We keep getting asked for a tenor banjo by people who play old-time and Irish sessions. They want the soft, dry, traditional tone and don't mind retuning for the weather. They play sitting or on a strap, with the picking forearm resting on something that keeps it off the head. I'd like to build about 40 a year. It tunes C3 G3 D4 A4 with ordinary loop-end steel sets, roughly 0.23 to 0.76 mm, made for a free length of 560 to 600 mm. Every string needs at least an octave and a fourth. The head seat has to be the standard 11 inch size, 279.4 mm within 0.5, so players can get replacements.

It must fit a case 900 x 340 x 100 mm inside and weigh no more than 3 kg. Tuned, the strings should sit no more than 3.2 mm over the twelfth fret, and the owner should be able to correct that and any bow in the neck. Tuning is by finger, with 15 N or less at the button. I want at least 4 mm of tightening left on a fresh head, and a head change must not mean taking the neck off. Allow 150 N of forearm leaning on the rest and a 150 N snatch on the strap, which must not drop off mid-song.

Materials and bought parts should stay under €450 each, with no more than €2,000 spent on tooling before the first one ships. We're a small instrument workshop with the usual woodworking kit, a CNC router, a small mill and a lathe. Nearby we can call on foundries, platers, sheet metal shops, plastics moulders, 3D printing and the instrument parts wholesalers.

## Design

## What the strings and head ask for

I take a 590 mm scale, near the long end of what the sets allow, because it keeps the C string tighter. The bridge stands 2 mm further back for true octaves, so the free length is 592 mm. The top string's stress depends only on that length and its pitch: 7,850 × (2 × 0.592 × 440)² = 2,130 MPa, which is high but usual for music wire. On 0.23 mm wire that is 88 N. The four strings pull 70, 92, 125 and 88 N, together 375 N.

A skin at playing tension pulls about 5.3 kN/m. Round the 279.4 mm seat that is 5.3 × 878 = 4,650 N, far more than the strings, so the head sizes most of the pot.

## Choices that shape the instrument

| Question | Chosen | Alternative | Why the alternative loses |
|---|---|---|---|
| Back | open | closed resonator | adds mass and depth, and brightens a tone that should be soft |
| Head | calfskin on a wire hoop | bought polyester head | steadier in damp, but brighter |
| Tension points | 8 heavy hooks | 16 light ones | 640 lugs a year to machine and plate instead of 320 |
| Neck joint | bolts and a cross rod | glued dovetail | the neck's angle could not be corrected later |
| Armrest mount | bolted through the rim | clamped to the tension hoop | the forearm would load the head's tensioning |
| Tuners | 16:1 worm | friction pegs | 125 N × 2.6 mm needs about 32 N at a 10 mm button radius |

## Eight hooks round a gap for the neck

The hooks stand 42.5° apart, with 62.5° left for the neck. A hook beside the gap carries 52.5/360 of the head, about 680 N; I design for 720 N. M5 hooks see 720/14.2 = 51 MPa in plain tension. The claw's offset adds bending, for an estimated 240 MPa in all, still to be tested.

The hooks claw over a 1 mm lip on a brass tension hoop 12 mm high. Each passes through a lug whose 9.9 mm spigot sits 14 mm deep in the rim. Mean bearing on the maple is 720/(9.9 × 14) = 5.2 MPa, against about 10 that it takes. The hook pulls 8.3 mm outside the rim, so it also tips the lug; the peak pressure from that, and the maple's creep, are still to be worked out.

The rim is 15 mm thick and 65 mm deep. Bent in one piece, a 16 mm board would strain about 6 % at its faces; a 4 mm ply strains 2/127 = 1.6 %. So it is four glued plies.

## Changing a skin with the neck on

The hoop's outside radius is 146.9 mm. Heel and fingerboard are hollowed to 148.1 mm, which leaves about 1 mm after the neck's tilt. With strings, armrest and hooks off and the tailpiece eased, the hoop lifts straight out. A step in the heel lies 5 mm below the skin's fold and sets the tightening travel. The fold clears the seat by 0.8 mm all round, so a dried skin still slips on.

## Getting the strings low

The bridge is 16 mm high. With the neck parallel to the head, the strings would lie 6.9 mm over the twelfth fret. Setting it back 2° gives 3.5 mm with nothing loaded. Under tension the head sinks about 3 mm, the rim twists and the neck bows; I estimate 2.8 mm tuned.

The strings cross the rim about 7 mm above the head, and the heel pivots at the top of its seat. If the lower neck bolt resists alone, it carries 375 × 26.6/31.4 = 320 N. That bolt screws into an 8 mm stainless rod across the pot, with nuts on both sides of the tail wall. Shifting the nuts tips the neck and trims string height, by an estimated 0.6 mm either way.

A bought two-way truss rod corrects bow in either direction. It lies in a 9 mm channel, with about 9 mm of maple below it at the nut.

The nineteenth fret would fall at 393 mm, just where the board ends, so there are 18.

## Bridge, tail and tuners

With the head sunk, the strings press the bridge with about 375 × 0.146 = 55 N. Bridge and cap weigh about 2.2 g, with a hard cap under the wires.

The string loops hang on pins in a 3 mm stainless tailpiece, held by the rod's end and leaning on the hoop.

At 16:1 and about 30 % efficiency the tightest string, the D, needs 125 × 2.6/(16 × 0.3) = 68 N·mm, or 7 N at the button. The worm cannot be driven back.

## Armrest and strap

The armrest stands 5 mm above the head. With 150 N at its very inner edge, the leg's weakest section, at the upper bolt hole, sees 150 × 60.5/59.3 = 153 MPa. Sheet of 5052-H32 yields near 190; 3 mm sheet would see 272 MPa and fail. In aluminium it weighs about 87 g, in stainless about 260 g.

The strap's end is trapped behind a button screwed on from inside the pot. Its other end ties round a tail hook.

## Making 40 a year without dies

Cast lugs would need patterns or dies out of the tooling budget. Milling 320 from bar needs only a fixture.

| Pieces | Material | Process | What it asks of the shape |
|---|---|---|---|
| Rim | maple | steam, laminate, turn, drill, varnish | thin plies, radial holes |
| Tone ring, flesh hoop | C260 brass | roll, braze | stock sections, play for roundness |
| Tension hoop | C260 brass | roll, braze, mill, chrome | groove open to the face |
| Head | calfskin | form wet, dry on its hoop | round edges |
| Lugs | C360 brass | mill, drill, tap, chrome | two set-ups |
| Strap button | C360 brass | turn, tap, chrome | round throughout |
| Armrest | 5052-H32 aluminium | laser, brake, mill, polish | bend radius equal to thickness |
| Armrest spacers | 6061-T6 aluminium | turn | stock drill |
| Coordinator rod | 303 stainless | turn, thread | standard pitches |
| Tailpiece | 304 stainless | laser, mill, polish | rounded string holes |
| Cover, nameplate | 304 stainless | laser | flat |
| Neck | maple | rout, sand, varnish | hollows that a ball cutter reaches |
| Fingerboard | rosewood | mill, saw slots, oil | slots as wide as a stock saw |
| Frets | nickel silver | saw from standard wire | one length |
| Dots | acrylic | laser | stock thickness |
| String nut | acrylic | mill | open notches |
| Bridge, cap | maple, rosewood | mill | straight tapers |

Tuners, truss rod, hooks and their nuts, hanger bolts, pins, strings and screws are bought.

## Putting it together

1. Screw lugs and strap button to the rim.
2. Lay on the tone ring and slip the head over it.
3. Lower the tension hoop with its hooks through the lugs, and tighten evenly.
4. Lay the truss rod in the neck and glue the fingerboard over it; fit frets, dots, nut, tuners, plates and bolts.
5. Swing the cross rod into the pot, offer up the neck and tighten.
6. Bolt on tailpiece and armrest.
7. Stand the bridge, string up, and set pitch, octave and height.

## Check against the brief

- Tuning and string length: met, 592 mm free length within 560 to 600.
- Range: met, 18 frets, an octave and a tritone, where 17 would do.
- Head seat: 279.4 mm nominal; the 0.5 mm tolerance is to be tested.
- Case: met, 798 × 303 × 84 mm in 900 × 340 × 100.
- Mass: met, 2.6 kg of the 3 allowed.
- String height: to be tested; 2.8 mm estimated, 3.5 mm unloaded.
- Owner's correction of height and bow: provided; range to be tested.
- Tuning force: about 7 N by calculation, to be tested.
- Tightening travel: met, 5 mm against 4.
- Head change with the neck on: met, about 1 mm clear.
- Forearm load: met against yield for a single lean, 153 MPa of 190; fatigue at the leg's upper bolt hole is to be worked out, and how far the rest dips toward the head is to be tested.
- Strap load: met at the button, with about 20 MPa in its spigot where C360 yields above 120, and the strap cannot slip off there. The knot round the tail hook is to be tested.
- Cost and tooling: not costed. Eight hooks, bought mechanisms and die-free processes serve them, but parts must be priced against €450 and fixtures against €2,000 before release.

The weak spots are my own trades. Eight hooks load hoop and maple harder than sixteen would; the hoop's bending across the neck's gap needs a sum before any is rolled. Calfskin moves with the weather, and string height moves with it; a trial must show that the rod's trim covers the swing. The neck bolts hold in end grain, and their pull-out has yet to be tried. The armrest must come off for a new head, and a new strap means reaching inside the pot.

design.py (build123d, millimetres) builds the pieces and their assembly, and ends with product, the parts list, where each made piece names the folder of its shop programs. Part 1 of 2:

FILE: design.py
"""Four-string tenor banjo with an open back and a perforated armrest."""

from math import asin, cos, pi, radians, sin, sqrt, tan

from build123d import *


UP = (Align.CENTER, Align.CENTER, Align.MIN)
DOWN = (Align.CENTER, Align.CENTER, Align.MAX)

# Standard parts
PITCH, LEAD_IN = {4: 0.7, 5: 0.8, 6: 1}, 0.6  # metric coarse threads and their chamfer
WASHERS = {5: (5.5, 18, 2), 6: (6.6, 22, 2)}  # ISO 7094: bore, outside, thickness
SPRING_WASHER = (5.3, 10, 0.5)  # DIN 137 M5, pressed flat; it follows the wood as it shrinks
NUTS, NYLON_COLLAR = {5: (8, 4.7), 6: (10, 5.2)}, (7.5, 6.2)  # ISO 10511 M5 and ISO 4032 M6: across, height
DOME_NUT_D, DOME_NUT_H, DOME_NUT_HEX, DOME_NUT_TAP = 9.5, 12, 4.8, 7.2  # DIN 1587 M6

# Pot: y points to the neck and z out of the head, whose face lies at z = 0. Angles run from the neck to the bass side.
POT_R = 279.4 / 2  # standard 11 inch head seat
RIM_WALL, RIM_TOP, RIM_BACK, RIM_EDGE = 15, -3, -68, 3
RIM_STEP = 1.5  # lets the skin hang free of the wood
PLIES, PLY, SCARF = 4, 4, 12  # steamed and glued, each closed by a 1 in 12 scarf, a quarter turn from the next
RIM_IN = POT_R - RIM_WALL
SKIN, FLESH, FLESH_EDGE = 0.3, 3, 0.5  # calfskin, and the square wire that it is tucked round
RING_D = 6  # tone ring
RING_R, RING_Z = POT_R - RING_D / 2, -SKIN - RING_D / 2
REBATE_R, REBATE_Z = POT_R - RING_D - 0.5, RING_Z - RING_D / 2
HOOP_PLAY, HOOP_ROOM = 0.6, 1.2  # over the skin, and to heel and fingerboard, so that it lifts off past them
HOOP_IN, HOOP_BAND, HOOP_GROOVE, HOOP_LIP, HOOP_EDGE = POT_R + SKIN + HOOP_PLAY, 3.3, 2, 1, 1
HOOP_OUT = HOOP_IN + HOOP_BAND + HOOP_GROOVE + HOOP_LIP
HOOP_TOP, LIP_Z, GROOVE_Z, HOOP_BACK, HOOP_TRAVEL = 1, -5, -7, -11, 5
RELIEF_R, RELIEF_Z = HOOP_OUT + HOOP_ROOM, HOOP_BACK - FLESH - 2 * SKIN - HOOP_TRAVEL
FLESH_PLAY = 0.8  # inside the skin's fold, so that the head slips over the tone ring
FLESH_R, FLESH_Z = POT_R + FLESH_PLAY + SKIN + FLESH / 2, HOOP_BACK - SKIN - FLESH / 2

# Hooks, lugs and nuts, evenly pitched round the tail with a wider gap for the neck; the strap button
HOOKS, HOOK_PITCH = 8, 42.5
HOOK_ANGLES = [180 + (i - (HOOKS - 1) / 2) * HOOK_PITCH for i in range(HOOKS)]
HOOK_D, HOOK_L, HOOK_THREAD = 5, 45, 20  # M5 drum hooks, since eight carry the whole head
CLAW_W, CLAW_T = 10, 2
CLAW_SLOT, CLAW_TIP, CLAW_L, CLAW_TAPER = 1.5, 1.4, 8, 6
HOOK_R = HOOP_OUT + 0.1 + CLAW_T / 2
HOOK_NUT_AF, HOOK_NUT_L, HOOK_NUT_NOSE_D, HOOK_NUT_NOSE = 8, 18, 7.5, 10
LUG_Z, LUG_D, LUG_L, LUG_DOME, LUG_SINK, SHOE_W = -35, 11, 17.5, 5, 6.6, 15
SHOE_T, SHOE_TOE, SHOE_ROUND, SHOE_SPOT_D = 4, 15, 3, 22  # the lug's foot, whose toe points to the head
LUG_HOLE, LUG_SEAT = 5.5, 3.5  # cross hole, and the flats at its ends
LUG_SCREW, LUG_SCREW_L, LUG_TAP, LUG_DRILL = 5, 12, 11, 13.5  # M5
SPIGOT_D, SPIGOT_L, SPIGOT_PLAY, SPIGOT_BACK = 10, RIM_WALL - 1, 0.1, 6
SHOE_HEEL = LUG_SEAT + HOOK_NUT_NOSE - 1  # ends short of the corners of the turning nut
BUTTON_ANGLE, BUTTON_Z, BUTTON_D, BUTTON_ROOT_D, BUTTON_H, BUTTON_CROWN, BUTTON_EDGE = 16, -29, 26, 23, 13, 0.5, 0.6
BUTTON_NECK_D, BUTTON_NECK, BUTTON_BASE_D, BUTTON_BASE, BUTTON_SPIGOT_D = 8, 4.5, 14, 1, 8  # the strap goes on over the base

# Neck joint: two M5 hanger bolts, a nut on the upper one and a coordinator rod with an M6 tail on the lower
BOLT_Z, ROD_Z = -29, -51
BOLT_D, BOLT_L, BOLT_IN, BOLT_THREAD, BOLT_HOLE = 5, 60, 35, 20, 5.5
BOLT_PILOT = (3.5, BOLT_IN + 2)
ROD_D, ROD_L, ROD_TAIL_D, ROD_TAIL, ROD_TAP, ROD_DRILL, TOMMY_D, TOMMY_AT = 8, 278.5, 6, 42, 13, 16, 3, 28
ROD_HOLE, ROD_SWING = 8.5, 5  # the wide hole lets the rod swing in over the rim's back

# Tailpiece and armrest
TAIL_W, TAIL_T, TAIL_TOP, TAIL_CORNER_Z, TAIL_CORNER = 74, 3, 10, -4, 3
TAIL_HOLE, TAIL_HOLE_Z, TAIL_PITCH = 2, 3, 10.5
TAIL_TAPER, TAIL_FOOT, TAIL_BOLT_HOLE, TAIL_BELL = 35, 13, 6.6, 2
PIN_D, PIN_L, PIN_RIDGE_D, PIN_HEAD_D, PIN_HEAD_H, PIN_Z = 2.5, 5, 2.7, 4.6, 1.6, -28  # ISO 8746, for the strings' loops
ARM_ANGLE, ARM_MID, ARM_HALF, ARM_ARC, ARM_TIP, ARM_EDGE = 124, 120.5, 29, 146, 5, 1.5
ARM_T = 4  # thickness and inside radius of the bend
ARM_HOLE, ARM_SINK, ARM_ROW_L, ARM_ROW_HALF, ARM_ROW_STEPS = 6, 7.5, 131, 16.5, 8
LEG_W, LEG_R = 34, 150
ARM_Z, LEG_FOOT, LEG_BOLT_ZS, LEG_BOLT_L, SPACER_D, SPACER_L = 5, 8, (-28, -52), 40, 12, LEG_R - POT_R

# Places on the rim: angle and z
SPIGOTS = [*[(angle, LUG_Z - SPIGOT_BACK) for angle in HOOK_ANGLES], (BUTTON_ANGLE, BUTTON_Z)]
BOLTS = [(0, ROD_Z), (0, BOLT_Z), *[(ARM_ANGLE, z) for z in LEG_BOLT_ZS]]
RIM_HOLES = [*[(*at, SPIGOT_D) for at in SPIGOTS[:HOOKS]], (*SPIGOTS[HOOKS], BUTTON_SPIGOT_D),
             *[(*at, BOLT_HOLE) for at in BOLTS], (180, ROD_Z, ROD_HOLE)]

# Neck: the origin lies on the glue face, under the edge where the strings leave the nut.
SCALE, FRETS, NECK_W, BOARD_L, BOARD_END_R = 590, 18, 39, 393, RELIEF_R
NECK_ANGLE, BOARD_T = 2, 5  # set back for the give of head, rim and neck under the tuned strings
FRET_YS = [-SCALE * (1 - 2 ** (-n / 12)) for n in range(FRETS + 1)]
FRET_L, FRET_W, FRET_BEVEL = 37.5, 2, 20
TANG_W, TANG_H, BARB_W, SLOT_W, SLOT_DEPTH = 0.5, 1.5, 0.8, 0.6, 2  # standard fret wire and its sawn slot
DOT_D, DOT_T, DOT_PLAY, DOT_PAIR = 6, 2, 0.2, 21
DOT_FRETS = [(0, 3), (0, 5), (0, 7), (0, 9), (-DOT_PAIR / 2, 12), (DOT_PAIR / 2, 12), (0, 15), (0, 17)]
DOTS = [(x, (FRET_YS[n - 1] + FRET_YS[n]) / 2) for x, n in DOT_FRETS]
NUT_W, NUT_T, NUT_EDGE, NUT_PITCH = 36, 6, 2, 9
NUT_H, NUT_ACTION, NUT_FALL = 7, 1.3, 8
BACK_R, BACK_Z, BACK_TAPER, BACK_END = 20, 2, 0.5, 32  # the round back and its axis
HEEL_Y, HEEL_BEND, HEEL_DEPTH = -312, 55, 62
FLARE_Y, FLARE_R, FLARE_WAIST = -7, 26, 19  # hollow between back and peghead

# Peghead: the origin lies on its face, behind the nut. Screws and pilot holes are diameter and length.
PEG_ANGLE, PEG_T, PEG_HALF, PEG_WAIST, PEG_EDGE = 15, 14, 34.5, 20, 1.5
PEG_SIDE = [  # x, y and radius of each corner, from the neck to the crown
    (NECK_W / 2, -14, 0), (NECK_W / 2, 1.5, 6), (PEG_HALF, 14.5, 16), (PEG_HALF, 36, 13), (PEG_WAIST, 42, 6),
    (PEG_WAIST, 51, 6), (PEG_HALF, 56, 9), (PEG_HALF, 77, 14), (0, 108, 42),
]
PLATE_T, PLATE_HOLE, PLATE_SCREW, PLATE_PILOT = 1, 2, (1.7, 8), (1.2, 8)
COVER_W, COVER_L, COVER_ROUND, COVER_Y = 26, 35.5, 12, 0.3
COVER_SCREWS = [*[(side * 9.5, 4) for side in (-1, 1)], (0, 32.5)]
BADGE_W, BADGE_H, BADGE_ROUND, BADGE_Y = 30, 11, 3, 83
BADGE_SCREWS = [(side * 11, BADGE_Y) for side in (-1, 1)]

# Sealed guitar machine heads, with the standard 10 mm hole and 6 mm post
TUNER_HOLE, POST_D, TUNER_X, TUNER_YS = 10, 6, 21, (31, 62)
TUNERS = [(-1, 0, 0), (-1, 1, -30), (1, 1, 120), (1, 0, 30)]  # bass to treble: side, row, turn of the key
POST_H, POST_WAIST_D, POST_WAIST_ZS, POST_HOLE, POST_HOLE_Z, POST_ROOT = 11, 4.8, (4.4, 7.8), 2, 7, -PEG_T - 9
BUSH_D, BUSH_L, BUSH_AF, BUSH_H, BUSH_WASHER = 8, 13, 10, 2.2, (8.2, 15.5, 1)
KEY_SIDE, KEY_T, BARREL_D, BARREL_L = [(4, 4, 0), (11, 8, 3), (9.5, 19, 3), (0, 21.5, 18)], 7.5, 7.5, 19
TUNER_RATIO, MODULE, WORM_R, WORM_TURNS, WHEEL_T, KEY_SHAFT_D, KEY_SHAFT_L = 16, 0.5, 3.5, 5, 2.5, 4, 25.5
CASE_D, CASE_H, WORM_CASE_D, WORM_CASE_L, BOSS_H, TUNER_PLAY = 15, 11, 10.5, 17, 8, 0.03
EAR_X, EAR_W, EAR_T, EAR_SCREW, EAR_PILOT = 11.5, 6, 2, (2.2, 9.5), (1.6, 9)
WORM_PITCH, WHEEL_R = pi * MODULE, MODULE * TUNER_RATIO / 2
WORM_Y, WORM_Z, WORM_L = WHEEL_R + WORM_R, -PEG_T - CASE_H / 2, (WORM_TURNS + 1) * WORM_PITCH
POSTS = [(side * TUNER_X, TUNER_YS[row]) for side, row, _ in TUNERS]
EARS = [(side * (TUNER_X - EAR_X), TUNER_YS[row], -PEG_T) for side, row, _ in TUNERS]

# Two-way truss rod for the standard 6 x 9 channel; a plain ISO 2936 key of 4 mm comes in along its axis
TRUSS_Y, TRUSS_L, TRUSS_W, TRUSS_H, TRUSS_PLAY = 5, 340, 6, 9, 0.2
SOCKET_D, SOCKET_L, SOCKET_AF, SOCKET_DEPTH = 7, 20, 4.05, 6
CHANNEL_ROUND, KEY_WAY_W, KEY_WAY_DEPTH, KEY_WAY_END = 2.5, 12, 8, 40
CHANNELS = [  # width, depth and both ends: for the rod, for its socket and for the key
    (TRUSS_W + TRUSS_PLAY, TRUSS_H, TRUSS_Y - TRUSS_L - 2, TRUSS_Y),
    (SOCKET_D + 1, TRUSS_H, TRUSS_Y - SOCKET_L - 2, TRUSS_Y + TRUSS_PLAY),
    (KEY_WAY_W, KEY_WAY_DEPTH, TRUSS_Y - CHANNEL_ROUND, KEY_WAY_END),
]

# Bridge and strings
BRIDGE_L, BRIDGE_FOOT_T, BRIDGE_TOP_T, BRIDGE_SLOPE, BRIDGE_PITCH, FOOT_W = 66, 6.5, 2.5, 22, 11.8, 8
BRIDGE_H, CAP_H, ARCH_H, ARCH_ROUND, BRIDGE_SINK, NOTCH_ANGLE, COMPENSATION = 16, 2, 6, 5, 0.4, 60, 2
ARCH_W = (BRIDGE_L - 3 * FOOT_W) / 2
NOTES, GAUGES, PULLS = "CGDA", (0.76, 0.58, 0.41, 0.23), (70, 92, 125, 88)  # C3 to A4: mm and newtons
STRINGS = range(len(NOTES))
LANES = [i - (len(NOTES) - 1) / 2 for i in STRINGS]
LOOP_L, TWIST_L, WINDINGS = 9, 12, 3
STRING_PRESS = 0.2  # the strings' pressure is drawn as this overlap with the bridge, on a flat head

# Frames: the banjo is upright, tail down.
POT = Pos(0, 0, HOOP_OUT + TAIL_T + DOME_NUT_H) * Rot(90, 0, 0)
NECK_ON_POT = Pos(0, BOARD_END_R, HOOP_TOP) * Rot(-NECK_ANGLE, 0, 0) * Pos(0, BOARD_L, -BOARD_T)
PEG_ON_NECK = Pos(0, NUT_T, 0) * Rot(-PEG_ANGLE, 0, 0)
NECK = POT * NECK_ON_POT
PEG = NECK * PEG_ON_NECK
BRIDGE = POT * Pos(0, BOARD_END_R + BOARD_L - SCALE - COMPENSATION, 0)
TAIL = POT * Pos(0, -HOOP_OUT, 0) * Rot(90, 0, 0)


def radial(angle, r, z):
    """A place on the pot whose z points outward and whose y points to the head."""
    return Rot(0, 0, angle) * Pos(0, r, z) * Rot(90, 180, 0)


def inside(angle, z, size, lift=0):
    """A place inside the rim whose z points inward, lift above the seat of a washer of that size."""
    return radial(angle, sqrt(RIM_IN**2 - (WASHERS[size][1] / 2) ** 2) - lift, z) * Rot(0, 180, 0)


def round_corners(sketch, corners):
    for x, y, radius in corners:
        if radius:
            fillet(sketch.vertices().sort_by_distance((x, y, 0))[0], radius)


def mirrored_outline(side):
    corners = side + [(-x, y, r) for x, y, r in side[-2::-1]]
    with BuildSketch() as outline:
        Polygon(*[(x, y) for x, y, _ in corners])
        round_corners(outline, corners)
    return outline.sketch


def hexagon(across_flats, height):
    with BuildPart() as prism:
        with BuildSketch():
            RegularPolygon(across_flats / 2, 6, major_radius=False)
        extrude(amount=height)
    return prism.part


# Made pieces


def make_rim():
    with BuildPart() as rim:  # drawn without its glue lines
        with BuildSketch(Plane.XZ) as wall:
            Polygon((RIM_IN, RIM_BACK), (POT_R, RIM_BACK), (POT_R, RELIEF_Z), (POT_R - RIM_STEP, RELIEF_Z), (POT_R - RIM_STEP, REBATE_Z),
                    (REBATE_R, REBATE_Z), (REBATE_R, RIM_TOP), (RIM_IN + RIM_EDGE, RIM_TOP), (RIM_IN, RIM_TOP - RIM_EDGE))
            fillet(wall.vertices().group_by(Axis.Y)[0], RIM_EDGE)
        revolve()
        for angle, z, d in RIM_HOLES:
            with Locations(radial(angle, POT_R, z)):
                Hole(d / 2, RIM_WALL + 1)
    return rim.part


def make_tone_ring():
    with BuildPart() as ring:  # rolled and brazed on a scarf like both hoops; all three are drawn without a seam
        Torus(RING_R, RING_D / 2)
    return ring.part


def make_head():
    """The wet skin is lapped over the flesh hoop and round it, is tucked in under itself, and dries on it."""
    with BuildPart() as head:
        with BuildSketch(Plane.XZ) as skin:  # without the tucked-in end, which the tension hoop pinches on the wire
            wire_in, wire_out, wire_back, wire_top = (at + side * FLESH / 2 for at in (FLESH_R, FLESH_Z) for side in (-1, 1))
            skirt, bore = POT_R + SKIN, wire_in - SKIN
            Polygon((0, 0), (0, -SKIN), (POT_R, -SKIN), (POT_R, wire_top), (wire_out, wire_top), (wire_out, wire_back), (wire_in, wire_back),
                    (wire_in, wire_top - SKIN / 3), (bore, wire_top - SKIN / 3), (bore, wire_back - SKIN), (wire_out + SKIN, wire_back - SKIN),
                    (wire_out + SKIN, HOOP_BACK), (skirt, HOOP_BACK), (skirt, 0))
            round_corners(skin, [(POT_R, -SKIN, RING_D / 2), (skirt, 0, RING_D / 2 + SKIN)])
            round_corners(skin, [(wire_out + t, z, FLESH_EDGE + t) for t in (0, SKIN) for z in (wire_top + t, wire_back - t)])
        revolve()
    return head.part


def make_flesh_hoop():
    with BuildPart() as hoop:
        with BuildSketch(Plane.XZ), Locations((FLESH_R, 0)):
            RectangleRounded(FLESH, FLESH, FLESH_EDGE)
        revolve()
    return hoop.part


def make_tension_hoop():
    """Its seam, soft from brazing, goes under the armrest, where the hoop bends least."""
    with BuildPart() as hoop:
        with BuildSketch(Plane.XZ) as section:
            band, lip = HOOP_IN + HOOP_BAND, HOOP_OUT - HOOP_LIP
            Polygon((HOOP_IN, HOOP_BACK), (HOOP_OUT, HOOP_BACK), (HOOP_OUT, LIP_Z), (lip, LIP_Z), (lip, GROOVE_Z),
                    (band, GROOVE_Z), (band, HOOP_TOP), (HOOP_IN, HOOP_TOP))
            fillet(section.vertices().group_by(Axis.Y)[-1], HOOP_EDGE)
            round_corners(section, [(HOOP_IN, HOOP_BACK, HOOP_EDGE)])  # the taut skin turns round this edge
        revolve()
    return hoop.part


def add_spigot(hole):
    Cylinder((hole - SPIGOT_PLAY) / 2, SPIGOT_L, align=DOWN)
    with Locations((0, 0, -SPIGOT_L)):
        Hole(LUG_SCREW / 2, LUG_TAP)
        Hole((LUG_SCREW - PITCH[LUG_SCREW]) / 2, LUG_DRILL)


def shoe_outline():
    with BuildSketch() as shoe, Locations((0, (SHOE_TOE - SHOE_HEEL) / 2)):
        RectangleRounded(SHOE_W, SHOE_TOE + SHOE_HEEL, SHOE_ROUND)
    return shoe.sketch


def make_lug():
    """The spigot takes the hook's pull; the toe, hollowed to fit the rim, and the screw behind the post take its moment."""
    with BuildPart() as lug:
        Cylinder(LUG_D / 2, LUG_L, align=UP)
        fillet(lug.edges().sort_by(Axis.Z)[-1], LUG_DOME)
        Box(SHOE_W, 2 * LUG_SEAT, 3 * LUG_L, mode=Mode.INTERSECT)
        with Locations(Pos(0, LUG_SEAT, HOOK_R - POT_R) * Rot(-90, 0, 0)):
            CounterSinkHole(LUG_HOLE / 2, LUG_SINK / 2, LUG_D, 90)
        with BuildSketch(Plane.XY.offset(SHOE_T)):
            add(shoe_outline())
        extrude(amount=-2 * SHOE_T)
        with Locations(Pos(0, 0, -POT_R) * Rot(90, 0, 0)):
            Hole(POT_R)
        with Locations((0, -SPIGOT_BACK)):
            Cylinder(SHOE_SPOT_D / 2, SHOE_T, align=DOWN, mode=Mode.SUBTRACT)
            add_spigot(SPIGOT_D)
    return lug.part


def make_strap_button():
    """The strap's other end is tied round a hook at the tail."""
    with BuildPart() as button:
        with BuildSketch(Plane.XZ) as section:
            root = BUTTON_BASE + BUTTON_NECK
            Polygon((0, 0), (BUTTON_NECK_D / 2, 0), (BUTTON_NECK_D / 2, root), (BUTTON_ROOT_D / 2, root),
                    (BUTTON_D / 2, BUTTON_H), (0, BUTTON_H + BUTTON_CROWN))
            round_corners(section, [(BUTTON_D / 2, BUTTON_H, BUTTON_EDGE), (BUTTON_ROOT_D / 2, root, BUTTON_EDGE)])
        revolve()
        Cylinder(BUTTON_BASE_D / 2, BUTTON_BASE, align=UP)
        add_spigot(BUTTON_SPIGOT_D)
    return button.part


def make_coordinator_rod():
    with BuildPart() as rod:
        Cylinder(ROD_D / 2, ROD_L - ROD_TAIL, align=UP)
        Cylinder(ROD_TAIL_D / 2, ROD_L, align=UP)
        chamfer(rod.edges().sort_by(Axis.Z)[-1], LEAD_IN)
        Hole(BOLT_D / 2, ROD_TAP)
        Hole((BOLT_D - PITCH[BOLT_D]) / 2, ROD_DRILL)
        with Locations(Pos(0, 0, TOMMY_AT) * Rot(90, 0, 0)):
            Hole(TOMMY_D / 2)
    return rod.part


def make_tailpiece():
    with BuildPart() as plate:
        with BuildSketch() as shield:
            apex = ROD_Z - TAIL_FOOT / sin(radians(TAIL_TAPER))
            hip = apex + TAIL_W / 2 / tan(radians(TAIL_TAPER))
            with BuildLine():
                ThreePointArc((-TAIL_W / 2, TAIL_CORNER_Z), (0, TAIL_TOP), (TAIL_W / 2, TAIL_CORNER_Z))
                Polyline((TAIL_W / 2, TAIL_CORNER_Z), (TAIL_W / 2, hip), (0, apex), (-TAIL_W / 2, hip), (-TAIL_W / 2, TAIL_CORNER_Z))
            make_face()
            for x in (-TAIL_W / 2, TAIL_W / 2):
                round_corners(shield, [(x, TAIL_CORNER_Z, TAIL_CORNER), (x, hip, 2 * TAIL_FOOT)])
            fillet(shield.vertices().sort_by(Axis.Y)[0], TAIL_FOOT)
        extrude(amount=TAIL_T)
        with Locations((0, ROD_Z)):
            Hole(TAIL_BOLT_HOLE / 2)
        with Locations([(lane * TAIL_PITCH, TAIL_HOLE_Z) for lane in LANES]):
            Hole(TAIL_HOLE / 2)
        fillet(plate.edges(Select.LAST).group_by(Axis.Z)[-1], TAIL_BELL)  # the strings turn over these mouths toward the pins
        with Locations([(lane * TAIL_PITCH, PIN_Z) for lane in LANES]):
            Hole(PIN_D / 2)
    return plate.part


def armrest_leaf():
    with BuildSketch() as leaf:
        with Locations((0, ARM_MID + ARM_HALF - ARM_ARC)):
            Circle(ARM_ARC)
        with Locations((0, ARM_MID - ARM_HALF + ARM_ARC)):
            Circle(ARM_ARC, mode=Mode.INTERSECT)
        fillet(leaf.vertices(), ARM_TIP)
    return leaf.sketch


def armrest_leg():
    with BuildSketch() as leg:
        end = LEG_BOLT_ZS[1] - LEG_FOOT
        Polygon((LEG_W / 2, ARM_Z - ARM_T), (-LEG_W / 2, ARM_Z - ARM_T), (-LEG_W / 2, HOOP_BACK), (-LEG_FOOT, end), (LEG_FOOT, end), (LEG_W / 2, HOOP_BACK))
        fillet(leg.vertices().group_by(Axis.Y)[0], LEG_FOOT)
        with Locations([(0, z) for z in LEG_BOLT_ZS]):
            Circle(BOLT_HOLE / 2, mode=Mode.SUBTRACT)
    return leg.sketch


def armrest_holes():
    """Two arcs of evenly spaced holes, which meet at the tips."""
    r = ((ARM_ROW_L / 2) ** 2 + ARM_ROW_HALF**2) / (2 * ARM_ROW_HALF)
    turns = [asin(ARM_ROW_L / 2 / r) * (2 * i / ARM_ROW_STEPS - 1) for i in range(ARM_ROW_STEPS)]
    return [(side * r * sin(t), ARM_MID + side * (r * cos(t) - r + ARM_ROW_HALF)) for side in (1, -1) for t in turns]

def make_armrest():
    with BuildPart() as rest:
        with BuildSketch(Plane.XY.offset(ARM_Z)):
            add(armrest_leaf())
        extrude(amount=ARM_T)
        fillet(rest.edges().group_by(Axis.Z)[-1], ARM_EDGE)
        split(bisect_by=Plane.XZ.offset(ARM_T - LEG_R))  # straight shoulders free the bend
        with BuildSketch(Plane.XY.offset(ARM_Z - ARM_T)), Locations((0, LEG_R + ARM_T / 2)):
            Rectangle(LEG_W, ARM_T)
        revolve(axis=Axis((0, LEG_R - ARM_T, ARM_Z - ARM_T), (1, 0, 0)), revolution_arc=90)
        with BuildSketch(Plane.XZ.offset(-LEG_R - ARM_T)):
            add(armrest_leg())
        extrude(amount=ARM_T)
        with Locations([(x, y, ARM_Z + ARM_T) for x, y in armrest_holes()]):
            CounterSinkHole(ARM_HOLE / 2, ARM_SINK / 2, ARM_T, 90)
    return rest.part


def back_line(offset=0):
    """(y, z) on the axis of the round back, or offset behind it: in the peghead, where it bends, and upright in the heel."""
    taper = radians(BACK_TAPER)
    y, z, r = HEEL_Y + HEEL_BEND * sin(taper), BACK_Z + HEEL_Y * tan(taper) - HEEL_BEND * cos(taper), HEEL_BEND - offset
    return (BACK_END, BACK_Z + BACK_END * tan(taper) - offset / cos(taper)), (y - r * sin(taper), z + r * cos(taper)), (y - r, z)


def make_neck():
    start, bend, upright = back_line()
    foot = (upright[0], -HEEL_DEPTH)
    with BuildPart() as peghead:
        with BuildSketch(Plane(PEG_ON_NECK)):
            add(mirrored_outline(PEG_SIDE))
        extrude(amount=-PEG_T)
        fillet(peghead.faces().sort_by(SortBy.AREA)[-2:].sort_by(Axis.Z)[-1].edges(), PEG_EDGE)
        with Locations(Pos(0, FLARE_Y, BACK_Z) * Rot(90, 0, 0)):
            Torus(FLARE_WAIST + FLARE_R, FLARE_R, mode=Mode.SUBTRACT)
        split(bisect_by=Plane.XZ.offset(-FLARE_Y), keep=Keep.BOTTOM)
    with BuildPart() as neck:
        with BuildSketch(Plane.YZ):
            with BuildLine():
                spine = [Line(start, bend), RadiusArc(bend, upright, -HEEL_BEND), Line(upright, foot)]
                Polyline(foot, (-BOARD_L - RIM_WALL, -HEEL_DEPTH), (-BOARD_L - RIM_WALL, BACK_R), (BACK_END, BACK_R), start)
            make_face()
        extrude(amount=BACK_R + 1, both=True)
        path = Wire([edge.edge() for edge in spine]).moved(Plane.YZ.location)
        with BuildSketch(Plane(path @ 0, x_dir=(1, 0, 0), z_dir=path % 0)):
            Circle(BACK_R)
        sweep(path=path)
        Box(NECK_W, 2 * SCALE, HEEL_DEPTH, align=DOWN, mode=Mode.INTERSECT)
        split(bisect_by=Plane(PEG_ON_NECK).offset(-PEG_EDGE), keep=Keep.BOTTOM)
        add(peghead.part)
        split(bisect_by=Plane.XY, keep=Keep.BOTTOM)
        with Locations(NECK_ON_POT.inverse() * Pos(0, 0, RELIEF_Z)):  # seat on the rim, and room for the hoop
            Cylinder(POT_R, 2 * HEEL_DEPTH, mode=Mode.SUBTRACT)
            Cylinder(RELIEF_R, HEEL_DEPTH, align=UP, mode=Mode.SUBTRACT)
        for width, depth, y0, y1 in CHANNELS:
            with BuildSketch(), Locations((0, (y0 + y1) / 2)):
                RectangleRounded(width, y1 - y0, CHANNEL_ROUND)
            extrude(amount=-depth, mode=Mode.SUBTRACT)
        with Locations(PEG_ON_NECK):
            with Locations(POSTS):
                Hole(TUNER_HOLE / 2, PEG_T + 1)
            with Locations(EARS):
                Hole(EAR_PILOT[0] / 2, EAR_PILOT[1])
            with Locations(COVER_SCREWS + BADGE_SCREWS):
                Hole(PLATE_PILOT[0] / 2, PLATE_PILOT[1])
        with Locations([NECK_ON_POT.inverse() * radial(0, POT_R, z) for z in (BOLT_Z, ROD_Z)]):
            Hole(BOLT_PILOT[0] / 2, BOLT_PILOT[1])
    return neck.part


def make_fingerboard():
    with BuildPart() as board:
        Box(NECK_W, BOARD_L + RIM_WALL, BOARD_T, align=(Align.CENTER, Align.MAX, Align.MIN))
        with Locations((0, -BOARD_L - BOARD_END_R)):
            Hole(BOARD_END_R)
        with Locations([(0, y, BOARD_T) for y in FRET_YS[1:]]):
            Box(NECK_W, SLOT_W, SLOT_DEPTH, align=DOWN, mode=Mode.SUBTRACT)
        with Locations([(x, y, BOARD_T) for x, y in DOTS]):
            Hole(DOT_D / 2, DOT_T)
    return board.part


def fret_section():
    with BuildSketch() as section:
        Circle(FRET_W / 2)
        split(bisect_by=Plane.XZ, keep=Keep.BOTTOM)
        Rectangle(TANG_W, TANG_H, align=(Align.CENTER, Align.MAX))
        with Locations((0, -TANG_H)):  # each row of barbs is drawn as one rib
            Polygon((-TANG_W / 2, 0), (TANG_W / 2, 0), (BARB_W / 2, TANG_H / 2), (-BARB_W / 2, TANG_H / 2))
    return section.sketch


def make_fret():
    with BuildPart() as fret:
        with BuildSketch(Plane.YZ):
            add(fret_section())
        extrude(amount=NECK_W, both=True)
        for side in (-1, 1):
            split(bisect_by=Plane((side * FRET_L / 2, 0, 0), z_dir=(side, 0, tan(radians(FRET_BEVEL)))), keep=Keep.BOTTOM)
    return fret.part


def make_dot():
    with BuildPart() as dot:
        Cylinder((DOT_D - DOT_PLAY) / 2, DOT_T, align=DOWN)
    return dot.part


def notches(pitch, z):
    """The roots (x, z) of the vees that carry the undersides of all strings at z."""
    return [(lane * pitch, z - d / 2) for lane, d in zip(LANES, GAUGES)]


def vee():
    return Polygon((0, 0), *[(side * CAP_H * tan(radians(NOTCH_ANGLE / 2)), CAP_H) for side in (1, -1)])


def make_string_nut():
    with BuildPart() as nut:
        Box(NUT_W, NUT_T, NUT_H, align=(Align.CENTER, Align.MIN, Align.MIN))
        fillet(nut.edges().group_by(Axis.Z)[-1].sort_by(Axis.Y)[1:], NUT_EDGE)
        with BuildSketch(Plane.XZ), Locations(notches(NUT_PITCH, BOARD_T + NUT_ACTION)):
            vee()
        extrude(amount=2 * NUT_T, dir=(0, cos(radians(NUT_FALL)), -sin(radians(NUT_FALL))), mode=Mode.SUBTRACT)
    return nut.part


def bridge_wedge(keep):
    """Bridge and cap are one tapered wedge, parted at the glue line."""
    with BuildPart() as wedge:
        with BuildSketch(Plane.YZ):
            Polygon((-BRIDGE_FOOT_T / 2, 0), (BRIDGE_FOOT_T / 2, 0), (BRIDGE_TOP_T / 2, BRIDGE_H), (-BRIDGE_TOP_T / 2, BRIDGE_H))
        extrude(amount=BRIDGE_L / 2, both=True)
        for side in (-1, 1):
            split(bisect_by=Plane((side * BRIDGE_L / 2, 0, 0), z_dir=(side, 0, tan(radians(BRIDGE_SLOPE)))), keep=Keep.BOTTOM)
        split(bisect_by=Plane.XY.offset(BRIDGE_H - CAP_H), keep=keep)
    return wedge.part


def make_bridge():
    with BuildPart() as bridge:
        add(bridge_wedge(Keep.BOTTOM))
        with BuildSketch(Plane.XZ), GridLocations(ARCH_W + FOOT_W, 0, 2, 1):
            RectangleRounded(ARCH_W, 2 * ARCH_H, ARCH_ROUND)
        extrude(amount=BRIDGE_FOOT_T, both=True, mode=Mode.SUBTRACT)
    return bridge.part


def make_bridge_cap():
    with BuildPart() as cap:
        add(bridge_wedge(Keep.TOP))
        with BuildSketch(Plane.XZ), Locations(notches(BRIDGE_PITCH, BRIDGE_H - BRIDGE_SINK)):
            vee()
        extrude(amount=BRIDGE_FOOT_T, both=True, mode=Mode.SUBTRACT)
    return cap.part


def make_truss_cover():
    with BuildPart() as cover:
        with BuildSketch() as outline, Locations((0, COVER_Y)):
            Rectangle(COVER_W, COVER_L, align=(Align.CENTER, Align.MIN))
            fillet(outline.vertices().group_by(Axis.Y)[-1], COVER_ROUND)
            fillet(outline.vertices().group_by(Axis.Y)[0], PLATE_T)
        extrude(amount=PLATE_T)
        with Locations(COVER_SCREWS):
            Hole(PLATE_HOLE / 2)
    return cover.part


def make_nameplate():
    with BuildPart() as plate:
        with BuildSketch(), Locations((0, BADGE_Y)):
            RectangleRounded(BADGE_W, BADGE_H, BADGE_ROUND)
        extrude(amount=PLATE_T)
        with Locations(BADGE_SCREWS):
            Hole(PLATE_HOLE / 2)
    return plate.part


def make_tube(bore, outside, length):
    with BuildPart() as tube:
        Cylinder(outside / 2, length, align=UP)
        Hole(bore / 2)
    return tube.part


def make_armrest_spacer():
    return make_tube(BOLT_HOLE, SPACER_D, SPACER_L)


# Bought parts


def make_hook():
    """Wire with its end flattened and bent. The claw bears on the hoop's lip at z = 0 and opens toward -y."""
    with BuildPart() as hook:
        with BuildSketch(Plane.YZ) as side:
            back, slot, root = CLAW_T / 2, -CLAW_T / 2 - CLAW_SLOT, -CLAW_L - CLAW_TAPER
            Polygon((-HOOK_D / 2 - 0.1, root), (HOOK_D / 2 + 0.1, root), (back, -CLAW_L), (back, CLAW_T), (slot - CLAW_TIP, CLAW_T),
                    (slot - CLAW_TIP, -CLAW_TIP), (slot, -CLAW_TIP), (slot, 0), (-back, 0), (-back, -CLAW_L))
            fillet(side.vertices().group_by(Axis.Y)[-1], CLAW_T)
        extrude(amount=CLAW_W / 2, both=True)
        with Locations((0, 0, root)):
            flare = (CLAW_W - HOOK_D) / 2 / CLAW_TAPER
            Cone(HOOK_D / 2, HOOK_D / 2 + flare * HOOK_L, HOOK_L, align=UP, mode=Mode.INTERSECT)
            Cylinder(HOOK_D / 2, HOOK_L + root, align=DOWN)
        chamfer(hook.edges().sort_by(Axis.Z)[0], LEAD_IN)
    return hook.part


def make_hook_nut():
    with BuildPart() as nut:
        Cylinder(HOOK_NUT_NOSE_D / 2, HOOK_NUT_L, align=UP)
        with Locations((0, 0, HOOK_NUT_NOSE)):
            add(hexagon(HOOK_NUT_AF, HOOK_NUT_L - HOOK_NUT_NOSE))
        Hole(HOOK_D / 2)
    return nut.part


def make_string_pin():
    with BuildPart() as pin:
        Cylinder(PIN_HEAD_D / 2, PIN_HEAD_H, align=UP)
        fillet(pin.edges().sort_by(Axis.Z)[-1], 0.9 * PIN_HEAD_H)
        Cylinder(PIN_D / 2, PIN_L, align=DOWN)
        with Locations((0, 0, -PIN_L)), PolarLocations(PIN_RIDGE_D / 2 - 0.2, 3):  # the ridges that its grooves throw up
            Cylinder(0.2, TAIL_T, align=UP)
    return pin.part


def make_truss_rod():
    """Bar, screw and blocks in their sleeve. The origin lies on the glue face, over the mouth of the socket."""
    with BuildPart() as rod:
        with Locations((0, -SOCKET_L)):
            Box(TRUSS_W, TRUSS_L - SOCKET_L, TRUSS_H, align=(Align.CENTER, Align.MAX, Align.MAX))
        with Locations(Pos(0, 0, SOCKET_D / 2 - TRUSS_H + TRUSS_PLAY) * Rot(90, 0, 0)):
            Cylinder(SOCKET_D / 2, SOCKET_L, align=UP)
            add(hexagon(SOCKET_AF, SOCKET_DEPTH), mode=Mode.SUBTRACT)
    return rod.part


def make_tuner_housing(hand):
    with BuildPart() as housing:
        with Locations((0, 0, -PEG_T)):
            Cylinder(CASE_D / 2, CASE_H, align=DOWN)
            fillet(housing.edges().sort_by(Axis.Z)[0], 1.5)
            Cylinder(TUNER_HOLE / 2 - 0.05, BOSS_H, align=UP)
        with BuildSketch(Plane.XY.offset(-PEG_T)):
            SlotCenterPoint((-EAR_X / 2, 0), (-EAR_X, 0), EAR_W)
            with Locations((-EAR_X, 0)):
                Circle(EAR_SCREW[0] / 2 + 0.1, mode=Mode.SUBTRACT)
        extrude(amount=-EAR_T)
        with Locations(Pos(0, hand * WORM_Y, WORM_Z) * Rot(0, 90, 0)):
            Cylinder(BARREL_D / 2, BARREL_L, align=UP)
            Cylinder(WORM_CASE_D / 2, WORM_CASE_L)
            Hole(WORM_R + MODULE + 0.2, WORM_L / 2 + TUNER_PLAY)
            with Locations((0, 0, BARREL_L)):
                Hole(KEY_SHAFT_D / 2 + TUNER_PLAY, KEY_SHAFT_L)
        with Locations((0, 0, WORM_Z)):
            Hole(WHEEL_R + MODULE + 0.2, WHEEL_T / 2 + TUNER_PLAY)
        Hole(BUSH_D / 2, BUSH_L)
        Hole(POST_D / 2 + TUNER_PLAY, -POST_ROOT)
    return housing.part


def make_tuner_post():
    with BuildPart() as post:
        with Locations((0, 0, POST_ROOT)):
            Cylinder(POST_D / 2, POST_H - POST_ROOT, align=UP)
        fillet(post.edges().sort_by(Axis.Z)[-1], 1.5)
        with BuildSketch(Plane.XZ):
            waist, (low, high) = POST_WAIST_D / 2, POST_WAIST_ZS
            Polygon((waist, low), (waist + 1, low - 1), (waist + 1, high + 1), (waist, high))
        revolve(mode=Mode.SUBTRACT)
        with Locations(Pos(0, 0, POST_HOLE_Z) * Rot(90, 0, 0)):
            Hole(POST_HOLE / 2)
        with BuildSketch(Plane.XY.offset(WORM_Z)):  # the wheel has straight flanks
            Circle(WHEEL_R - 1.25 * MODULE)
            with PolarLocations(WHEEL_R, TUNER_RATIO, 180 / TUNER_RATIO):
                Polygon((-0.8, -0.3), (0, -0.3), (MODULE, -0.1), (MODULE, 0.1), (0, 0.3), (-0.8, 0.3))
        extrude(amount=WHEEL_T / 2, both=True)
    return post.part


def make_tuner_key():
    with BuildPart() as turn:  # one turn of the worm, whose lead of 4 degrees locks itself
        with BuildSketch(Plane.XZ), Locations((WORM_R, 0)):
            Polygon((-0.8, -0.7), (MODULE, -0.2), (MODULE, 0.2), (-0.8, 0.7))
        sweep(path=Edge.make_helix(WORM_PITCH, WORM_PITCH, WORM_R), is_frenet=True)
    with BuildPart() as key:
        with BuildSketch(Plane.XZ):
            add(mirrored_outline(KEY_SIDE))
        extrude(amount=KEY_T, both=True)
        with BuildSketch():
            Ellipse(KEY_SIDE[1][0] + 2, KEY_T / 2)
        extrude(amount=KEY_SIDE[-1][1], mode=Mode.INTERSECT)
        Cylinder(BARREL_D / 2, 2, align=UP)
        Cylinder(POST_D / 2, 5, align=UP)
        Cylinder(KEY_SHAFT_D / 2, KEY_SHAFT_L, align=DOWN)
        with Locations((0, 0, -BARREL_L)):
            Cylinder(WORM_R - 1.2 * MODULE, WORM_L, rotation=(0, 0, 90))
            with Locations([Pos(0, 0, (n - WORM_TURNS / 2) * WORM_PITCH) * Rot(0, 0, 180) for n in range(WORM_TURNS)]):
                add(turn.part)
    return key.part


def make_reverse_tuner_key():
    return mirror(make_tuner_key(), Plane.XZ)


def make_tuner_bush():
    with BuildPart() as bush:
        add(hexagon(BUSH_AF, BUSH_H))
        Cone(BUSH_AF / 2 + 2, BUSH_AF / 2 - 0.4, BUSH_H, align=UP, mode=Mode.INTERSECT)
        Cylinder(BUSH_D / 2, BUSH_L, align=DOWN)
        Hole(POST_D / 2 + TUNER_PLAY)
    return bush.part


def make_screw(d, length, head_d, head_h, key=0):
    """A pan head with a cross recess, or a button head for a hexagon key."""
    with BuildPart() as screw:
        Cylinder(head_d / 2, head_h, align=UP)
        fillet(screw.edges().sort_by(Axis.Z)[-1], head_h * (0.85 if key else 0.55))
        Cylinder(d / 2, length, align=DOWN)
        with BuildSketch(Plane.XY.offset(head_h)):
            if key:
                RegularPolygon(key / 2, 6, major_radius=False)
            else:
                Rectangle(d, d / 4)
                Rectangle(d / 4, d)
        extrude(amount=-head_h / 2, mode=Mode.SUBTRACT)
    return screw.part


def make_nut(size, locking=False):
    with BuildPart() as nut:
        add(hexagon(*NUTS[size]))
        if locking:
            Cylinder(NYLON_COLLAR[0] / 2, NYLON_COLLAR[1], align=UP)
        Hole(size / 2)
    return nut.part


def make_dome_nut():
    with BuildPart() as nut:
        Cylinder(DOME_NUT_D / 2, DOME_NUT_H, align=UP)
        fillet(nut.edges().sort_by(Axis.Z)[-1], DOME_NUT_D / 2 - 0.25)
        add(hexagon(NUTS[ROD_TAIL_D][0], DOME_NUT_HEX))
        Hole(ROD_TAIL_D / 2, DOME_NUT_TAP)
    return nut.part


def make_hanger_bolt():
    with BuildPart() as bolt, Locations((0, 0, BOLT_IN)):
        Cylinder(BOLT_D / 2, BOLT_L, align=DOWN)
    return bolt.part


def tuner(i):
    """On the post's axis at the peghead's face, with x toward the key."""
    return PEG * Pos(*POSTS[i]) * Rot(0, 0, 90 - 90 * TUNERS[i][0])


def hand(i):
    """The worms lie above the upper posts and below the lower ones."""
    side, row, _ = TUNERS[i]
    return side if row else -side


def lead(i):
    """The upper worms are left-handed, so that every key raises its string when it is turned anticlockwise."""
    return -1 if TUNERS[i][1] else 1


def key(i):
    return tuner(i) * Pos(BARREL_L, hand(i) * WORM_Y, WORM_Z) * Rot(0, 90, TUNERS[i][2])


def post(i):
    """Turned so that its wheel meshes with the worm."""
    return tuner(i) * Rot(0, 0, lead(i) * (90 + hand(i) * TUNERS[i][2]) / TUNER_RATIO)


def point(place, x=0, y=0, z=0):
    return (place * Pos(x, y, z)).position


def make_string(i):
    """From its loop on a pin, through the tailpiece and over bridge and nut, to the winding on its post."""
    lane, r = LANES[i], GAUGES[i] / 2
    hole_z, bridge_z, nut_z = TAIL_HOLE_Z - TAIL_HOLE / 2 + r, BRIDGE_H - BRIDGE_SINK - STRING_PRESS + r, BOARD_T + NUT_ACTION + r
    twist_r, loop_r = r + 0.15, PIN_D / 2 + r
    tail = TAIL * Pos(lane * TAIL_PITCH, 0, TAIL_T)
    pin = tail * Pos(0, PIN_Z, twist_r)
    winding = tuner(i) * Pos(0, 0, POST_HOLE_Z - WINDINGS * GAUGES[i])
    with BuildPart() as loop:
        with BuildSketch(mode=Mode.PRIVATE) as eye:
            SlotCenterPoint((0, (LOOP_L - loop_r) / 2), (0, 0), 2 * loop_r)
        with BuildSketch(Plane.XZ), Locations((loop_r, 0)):
            Circle(r)
        sweep(path=eye.wire())
        with Locations(Pos(0, LOOP_L - r / 2) * Rot(-90, 0, 0)):
            Cylinder(twist_r, TWIST_L, align=UP)
    with BuildPart() as string:
        with BuildLine():
            run = FilletPolyline(
                point(pin, y=LOOP_L + TWIST_L / 2),
                *[point(tail, 0, hole_z, z) for z in (r, -TAIL_T)],
                *[point(BRIDGE, lane * BRIDGE_PITCH, y, bridge_z) for y in (-BRIDGE_TOP_T / 2, BRIDGE_TOP_T / 2)],
                *[point(NECK, lane * NUT_PITCH, y, nut_z - y * tan(radians(NUT_FALL))) for y in (0, NUT_T)],
                point(winding, -POST_WAIST_D / 2 - r - 0.05, 0, 1.5 * r),
                radius=TAIL_BELL + r)
        with BuildSketch(Plane(run @ 0, z_dir=run % 0)):
            Circle(r)
        sweep()
        add(winding * make_tube(POST_WAIST_D, POST_WAIST_D + 4 * r + 0.2, WINDINGS * GAUGES[i]))  # the turns as a plain ring
        add(pin * loop.part)
    return string.part


if __name__ == "__main__":
    lug, hook, hook_nut, fret, dot = make_lug(), make_hook(), make_hook_nut(), make_fret(), make_dot()
    string_pin, spacer, hanger_bolt, reverse_key = make_string_pin(), make_armrest_spacer(), make_hanger_bolt(), make_reverse_tuner_key()

    tuner_post, tuner_key, bush, bush_washer = make_tuner_post(), make_tuner_key(), make_tuner_bush(), make_tube(*BUSH_WASHER)
    housings = {side: make_tuner_housing(side) for side in (-1, 1)}
    washers, spring_washer = {size: make_tube(*WASHERS[size]) for size in WASHERS}, make_tube(*SPRING_WASHER)
    lock_nut, rod_nut = make_nut(BOLT_D, locking=True), make_nut(ROD_TAIL_D)
    lug_screw, leg_screw = make_screw(LUG_SCREW, LUG_SCREW_L, 9.5, 3.7), make_screw(BOLT_D, LEG_BOLT_L, 9.5, 2.75, 3)
    plate_screw, ear_screw = make_screw(*PLATE_SCREW, 3.2, 1.4), make_screw(*EAR_SCREW, 4.2, 1.8)
    assembly = Compound(children=[
        POT * make_rim(),  # Rim-1
        POT * Pos(0, 0, RING_Z) * make_tone_ring(),  # Tone ring-1
        POT * make_head(),  # Head-1
        POT * Pos(0, 0, FLESH_Z) * make_flesh_hoop(),  # Flesh hoop-1
        POT * make_tension_hoop(),  # Tension hoop-1
        *[POT * radial(a, POT_R, LUG_Z) * lug for a in HOOK_ANGLES],  # Lug
        *[POT * Rot(0, 0, a) * Pos(0, HOOK_R, LIP_Z) * hook for a in HOOK_ANGLES],  # Hook
        *[POT * radial(a, HOOK_R, LUG_Z - LUG_SEAT) * Rot(90, 0, 0) * hook_nut for a in HOOK_ANGLES],  # Hook nut
        POT * radial(BUTTON_ANGLE, POT_R, BUTTON_Z) * make_strap_button(),  # Strap button-1
        *[POT * inside(a, z, 5, WASHERS[5][2]) * spring_washer for a, z in SPIGOTS],  # Spring washer
        *[POT * inside(a, z, 5, WASHERS[5][2] + SPRING_WASHER[2]) * lug_screw for a, z in SPIGOTS],  # Lug screw
        POT * Rot(0, 0, ARM_ANGLE) * make_armrest(),  # Armrest-1
        *[POT * radial(ARM_ANGLE, POT_R, z) * spacer for z in LEG_BOLT_ZS],  # Armrest spacer
        *[POT * radial(ARM_ANGLE, LEG_R + ARM_T, z) * leg_screw for z in LEG_BOLT_ZS],  # Armrest screw
        *[POT * radial(0, POT_R, z) * hanger_bolt for z in (BOLT_Z, ROD_Z)],  # Hanger bolt
        *[POT * inside(a, z, 5) * washers[5] for a, z in BOLTS + SPIGOTS],  # Washer M5
        *[POT * inside(a, z, 5, WASHERS[5][2]) * lock_nut for a, z in BOLTS[1:]],  # Lock nut
        POT * inside(0, ROD_Z, 5, WASHERS[5][2]) * make_coordinator_rod(),  # Coordinator rod-1
        POT * inside(180, ROD_Z, 6) * washers[6],  # Washer M6-1
        POT * inside(180, ROD_Z, 6, WASHERS[6][2]) * rod_nut,  # Nut M6-1
        POT * radial(180, POT_R, ROD_Z) * washers[6],  # Washer M6-2
        POT * radial(180, POT_R + WASHERS[6][2], ROD_Z) * rod_nut,  # Nut M6-2
        TAIL * make_tailpiece(),  # Tailpiece-1
        *[TAIL * Pos(lane * TAIL_PITCH, PIN_Z, PIN_L) * string_pin for lane in LANES],  # String pin
        POT * radial(180, HOOP_OUT + TAIL_T, ROD_Z) * make_dome_nut(),  # Dome nut-1
        make_string(0),  # C string-1
        make_string(1),  # G string-1
        make_string(2),  # D string-1
        make_string(3),  # A string-1
        NECK * make_neck(),  # Neck-1
        NECK * Pos(0, TRUSS_Y) * make_truss_rod(),  # Truss rod-1
        NECK * make_fingerboard(),  # Fingerboard-1
        *[NECK * Pos(0, y, BOARD_T) * fret for y in FRET_YS[1:]],  # Fret
        *[NECK * Pos(x, y, BOARD_T) * dot for x, y in DOTS],  # Dot
        NECK * make_string_nut(),  # String nut-1
        PEG * make_truss_cover(),  # Truss cover-1
        PEG * make_nameplate(),  # Nameplate-1
        *[PEG * Pos(x, y, PLATE_T) * plate_screw for x, y in COVER_SCREWS + BADGE_SCREWS],  # Plate screw
        *[tuner(i) * housings[1] for i in STRINGS if hand(i) > 0],  # Left tuner housing
        *[tuner(i) * housings[-1] for i in STRINGS if hand(i) < 0],  # Right tuner housing
        *[post(i) * tuner_post for i in STRINGS],  # Tuner post
        *[key(i) * tuner_key for i in STRINGS if lead(i) > 0],  # Tuner key
        *[key(i) * reverse_key for i in STRINGS if lead(i) < 0],  # Reverse tuner key
        *[tuner(i) * bush_washer for i in STRINGS],  # Tuner washer
        *[tuner(i) * Pos(0, 0, BUSH_WASHER[2]) * bush for i in STRINGS],  # Tuner bush
        *[PEG * Pos(x, y, z - EAR_T) * Rot(180, 0, 0) * ear_screw for x, y, z in EARS],  # Tuner screw
        BRIDGE * make_bridge(),  # Bridge-1
        BRIDGE * make_bridge_cap(),  # Bridge cap-1
    ])

    def made(name, material, finish, **more):
        return {name: {"folder": name.lower().replace(" ", "_"), "material": material, "finish": finish, **more}}

    def thread(male, d, pitch, z0, z1):
        return {"male": male, "d": d, "pitch": pitch, "from": [0, 0, z0], "to": [0, 0, z1]}

    def copies(name, count):
        return [f"{name}-{n + 1}" for n in range(count)]

    def put(names, way, travel=60):
        return {"put": [names] if isinstance(names, str) else names, "from": way, "travel": travel}

    def outward(angle):
        return (POT * radial(angle, POT_R, 0)).z_axis.direction

    def housing(i):
        return f"{'Left' if hand(i) > 0 else 'Right'} tuner housing-{i // 2 + 1}"

    def worm(i):
        return f"{'Tuner' if lead(i) > 0 else 'Reverse tuner'} key-{i // 2 + 1}"

    front, board_up, peg_up = (place.z_axis.direction for place in (POT, NECK, PEG))
    machine_head = {"bought": f"sealed guitar machine head, worm gear {TUNER_RATIO}:1, standard and reverse", "material": "zinc", "finish": "chrome"}
    product = {
        "name": "Tenor banjo",
        "yearly": 40,
        "pieces": {
            **made("Rim", "maple", "#bd8a48 maple"),
            **made("Tone ring", "brass C260", "brass"),
            **made("Head", "leather", "#d6bd90 leather"),
            **made("Flesh hoop", "brass C260", "brass"),
            **made("Tension hoop", "brass C260", "chrome"),
            **made("Lug", "brass C360", "chrome"),
            **made("Strap button", "brass C360", "chrome"),
            **made("Armrest", "aluminium 5052-H32", "aluminium"),
            **made("Armrest spacer", "aluminium 6061-T6", "aluminium"),
            **made("Coordinator rod", "stainless steel 303", "stainless steel", threads=[
                thread(False, BOLT_D, PITCH[BOLT_D], 0, ROD_TAP), thread(True, ROD_TAIL_D, PITCH[ROD_TAIL_D], ROD_L - ROD_TAIL + 2, ROD_L)]),
            **made("Tailpiece", "stainless steel 304", "polished stainless steel"),
            **made("Neck", "maple", "#bd8a48 maple"),
            **made("Fingerboard", "rosewood", "#1f1917 rosewood"),
            **made("Fret", "nickel silver", "nickel"),
            **made("Dot", "acrylic", "white plastic"),
            **made("String nut", "acrylic", "white plastic"),
            **made("Truss cover", "stainless steel 304", "stainless steel"),
            **made("Nameplate", "stainless steel 304", "stainless steel"),
            **made("Bridge", "maple", "maple"),
            **made("Bridge cap", "rosewood", "#2e1c16 rosewood"),
            "Hook": {"bought": f"flat drum tension hook M{HOOK_D} x {HOOK_L}", "material": "steel", "finish": "chrome",
                     "threads": [thread(True, HOOK_D, PITCH[HOOK_D], -HOOK_L, HOOK_THREAD - HOOK_L)]},
            "Hook nut": {"bought": f"tension hook nut M{HOOK_D} x {HOOK_NUT_L}", "material": "brass", "finish": "chrome",
                         "threads": [thread(False, HOOK_D, PITCH[HOOK_D], 0, HOOK_NUT_L)]},
            "Truss rod": {"bought": f"two-way truss rod {TRUSS_W} x {TRUSS_H} x {TRUSS_L}, sleeved", "material": "steel", "finish": "blackened steel", "grams": 95},
            "String pin": {"bought": f"grooved pin with round head ISO 8746 {PIN_D} x {PIN_L}", "material": "stainless steel", "finish": "stainless steel"},
            "Left tuner housing": {**machine_head, "grams": 16, "threads": [thread(False, BUSH_D, 0.75, BOSS_H - PEG_T, -BUSH_L)]},
            "Right tuner housing": {**machine_head, "grams": 16, "threads": [thread(False, BUSH_D, 0.75, BOSS_H - PEG_T, -BUSH_L)]},
            "Tuner post": {**machine_head, "material": "steel", "grams": 7},
            "Tuner key": {**machine_head, "grams": 11},
            "Reverse tuner key": {**machine_head, "grams": 11},
            "Tuner bush": {"bought": "machine head bush M8 x 0.75", "material": "brass", "finish": "chrome", "threads": [thread(True, BUSH_D, 0.75, 0, -BUSH_L)]},
            "Tuner washer": {"bought": "machine head washer 8.2 x 15.5 x 1", "material": "steel", "finish": "chrome"},
            "Tuner screw": {"bought": "TAPPING {}x{}".format(*EAR_SCREW), "finish": "chrome"},
            "Plate screw": {"bought": "TAPPING {}x{}".format(*PLATE_SCREW), "finish": "chrome"},
            "Lug screw": {"bought": f"ISO7045 M{LUG_SCREW}x{LUG_SCREW_L}"},
            "Armrest screw": {"bought": f"ISO7380 M{BOLT_D}x{LEG_BOLT_L}", "finish": "stainless steel"},
            "Hanger bolt": {"bought": f"hanger bolt M{BOLT_D} x {BOLT_L}", "material": "steel", "finish": "zinc steel",
                            "threads": [thread(True, BOLT_D, -2.2, 0, BOLT_IN), thread(True, BOLT_D, PITCH[BOLT_D], BOLT_IN - BOLT_L + BOLT_THREAD, BOLT_IN - BOLT_L)]},
            "Washer M5": {"bought": "extra large washer ISO 7094 M5", "material": "steel", "finish": "zinc steel"},
            "Washer M6": {"bought": "extra large washer ISO 7094 M6", "material": "steel", "finish": "zinc steel"},
            "Spring washer": {"bought": f"DIN137 M{LUG_SCREW}"},
            "Lock nut": {"bought": f"ISO10511 M{BOLT_D}"},
            "Nut M6": {"bought": f"ISO4032 M{ROD_TAIL_D}"},
            "Dome nut": {"bought": f"DIN1587 M{ROD_TAIL_D}", "finish": "chrome"},
            # Music wire; the wound C and G strings are drawn plain
            **{f"{note} string": {"bought": f"banjo string {d} mm, loop end", "material": "spring steel", "finish": "nickel", "flexible": True}
               for note, d in zip(NOTES, GAUGES)},
        },
        # Hook nuts (5 mm), rod nuts (1 mm each way), truss rod (either way) and bridge are set against skin, rim, neck
        # and strings that give, so they stand in the frame as they are set and have no joints
        "bodies": {
            "frame": [],
            **{f"key {i + 1}": [worm(i)] for i in STRINGS},
            **{f"post {i + 1}": [f"Tuner post-{i + 1}"] for i in STRINGS},
        },
        "joins": [  # the flesh hoop is shut in the skin's tuck, and the taut strings alone hold the bridge on the head
            ["Fingerboard-1", "Neck-1", "glue"],
            ["String nut-1", "Neck-1", "glue"],
            ["Bridge cap-1", "Bridge-1", "glue"],
            *[[name, "Fingerboard-1", "glue"] for name in copies("Dot", len(DOTS))],
            *[[name, "Fingerboard-1", "glue"] for name in copies("Fret", FRETS)],  # pressed in with glue; the barbs bite the slot's walls
            *[[name, "Tailpiece-1", "press"] for name in copies("String pin", len(STRINGS))],
        ],
        "joints": [
            *[{"name": f"key {i + 1}", "type": "hinge", "on": "frame", "moves": f"key {i + 1}", "at": point(key(i)), "axis": key(i).z_axis.direction,
               "holds_by": [housing(i), worm(i)]} for i in STRINGS],
            *[{"name": f"post {i + 1}", "type": "hinge", "on": "frame", "moves": f"post {i + 1}", "at": point(tuner(i)), "axis": peg_up,
               "holds_by": [housing(i), f"Tuner post-{i + 1}"]} for i in STRINGS],
        ],
        "couples": [{"follows": f"post {i + 1}", "drive": f"key {i + 1}", "ratio": lead(i) * hand(i) / TUNER_RATIO,
                     "between": [f"Tuner post-{i + 1}", worm(i)]} for i in STRINGS],
        "cables": [  # each string's free end leaves its winding through the cross hole, and turns with the post
            {"d": GAUGES[i], "finish": "nickel", "through": [[f"post {i + 1}", point(post(i), 0, y, POST_HOLE_Z), post(i).y_axis.direction] for y in (-POST_D / 2, POST_H)]}
            for i in STRINGS],
        "order": [
            {"put": ["Rim-1"]},
            *[step for n, (name, (a, _)) in enumerate(zip(copies("Lug", HOOKS) + ["Strap button-1"], SPIGOTS), 1)
              for step in (put(name, outward(a)), put(f"Washer M5-{n + len(BOLTS)}", -outward(a)),
                           put(f"Spring washer-{n}", -outward(a)), put(f"Lug screw-{n}", -outward(a)))],
            put("Tone ring-1", front),
            {"group": "head", "steps": [{"put": ["Flesh hoop-1"]}, {"put": ["Head-1"], "in_place": "wound"}]},  # tucked round it wet
            put("@head", front),
            {"group": "hoop", "steps": [
                {"put": ["Tension hoop-1"]},
                *[{"put": [name], "path": [front * CLAW_T, outward(a) * CLAW_W]} for name, a in zip(copies("Hook", HOOKS), HOOK_ANGLES)]]},
            put("@hoop", front),
            put(copies("Hook nut", HOOKS), -front),
            {"group": "rod", "steps": [{"put": ["Coordinator rod-1"]}, put("Nut M6-1", outward(180)), put("Washer M6-1", outward(180))]},
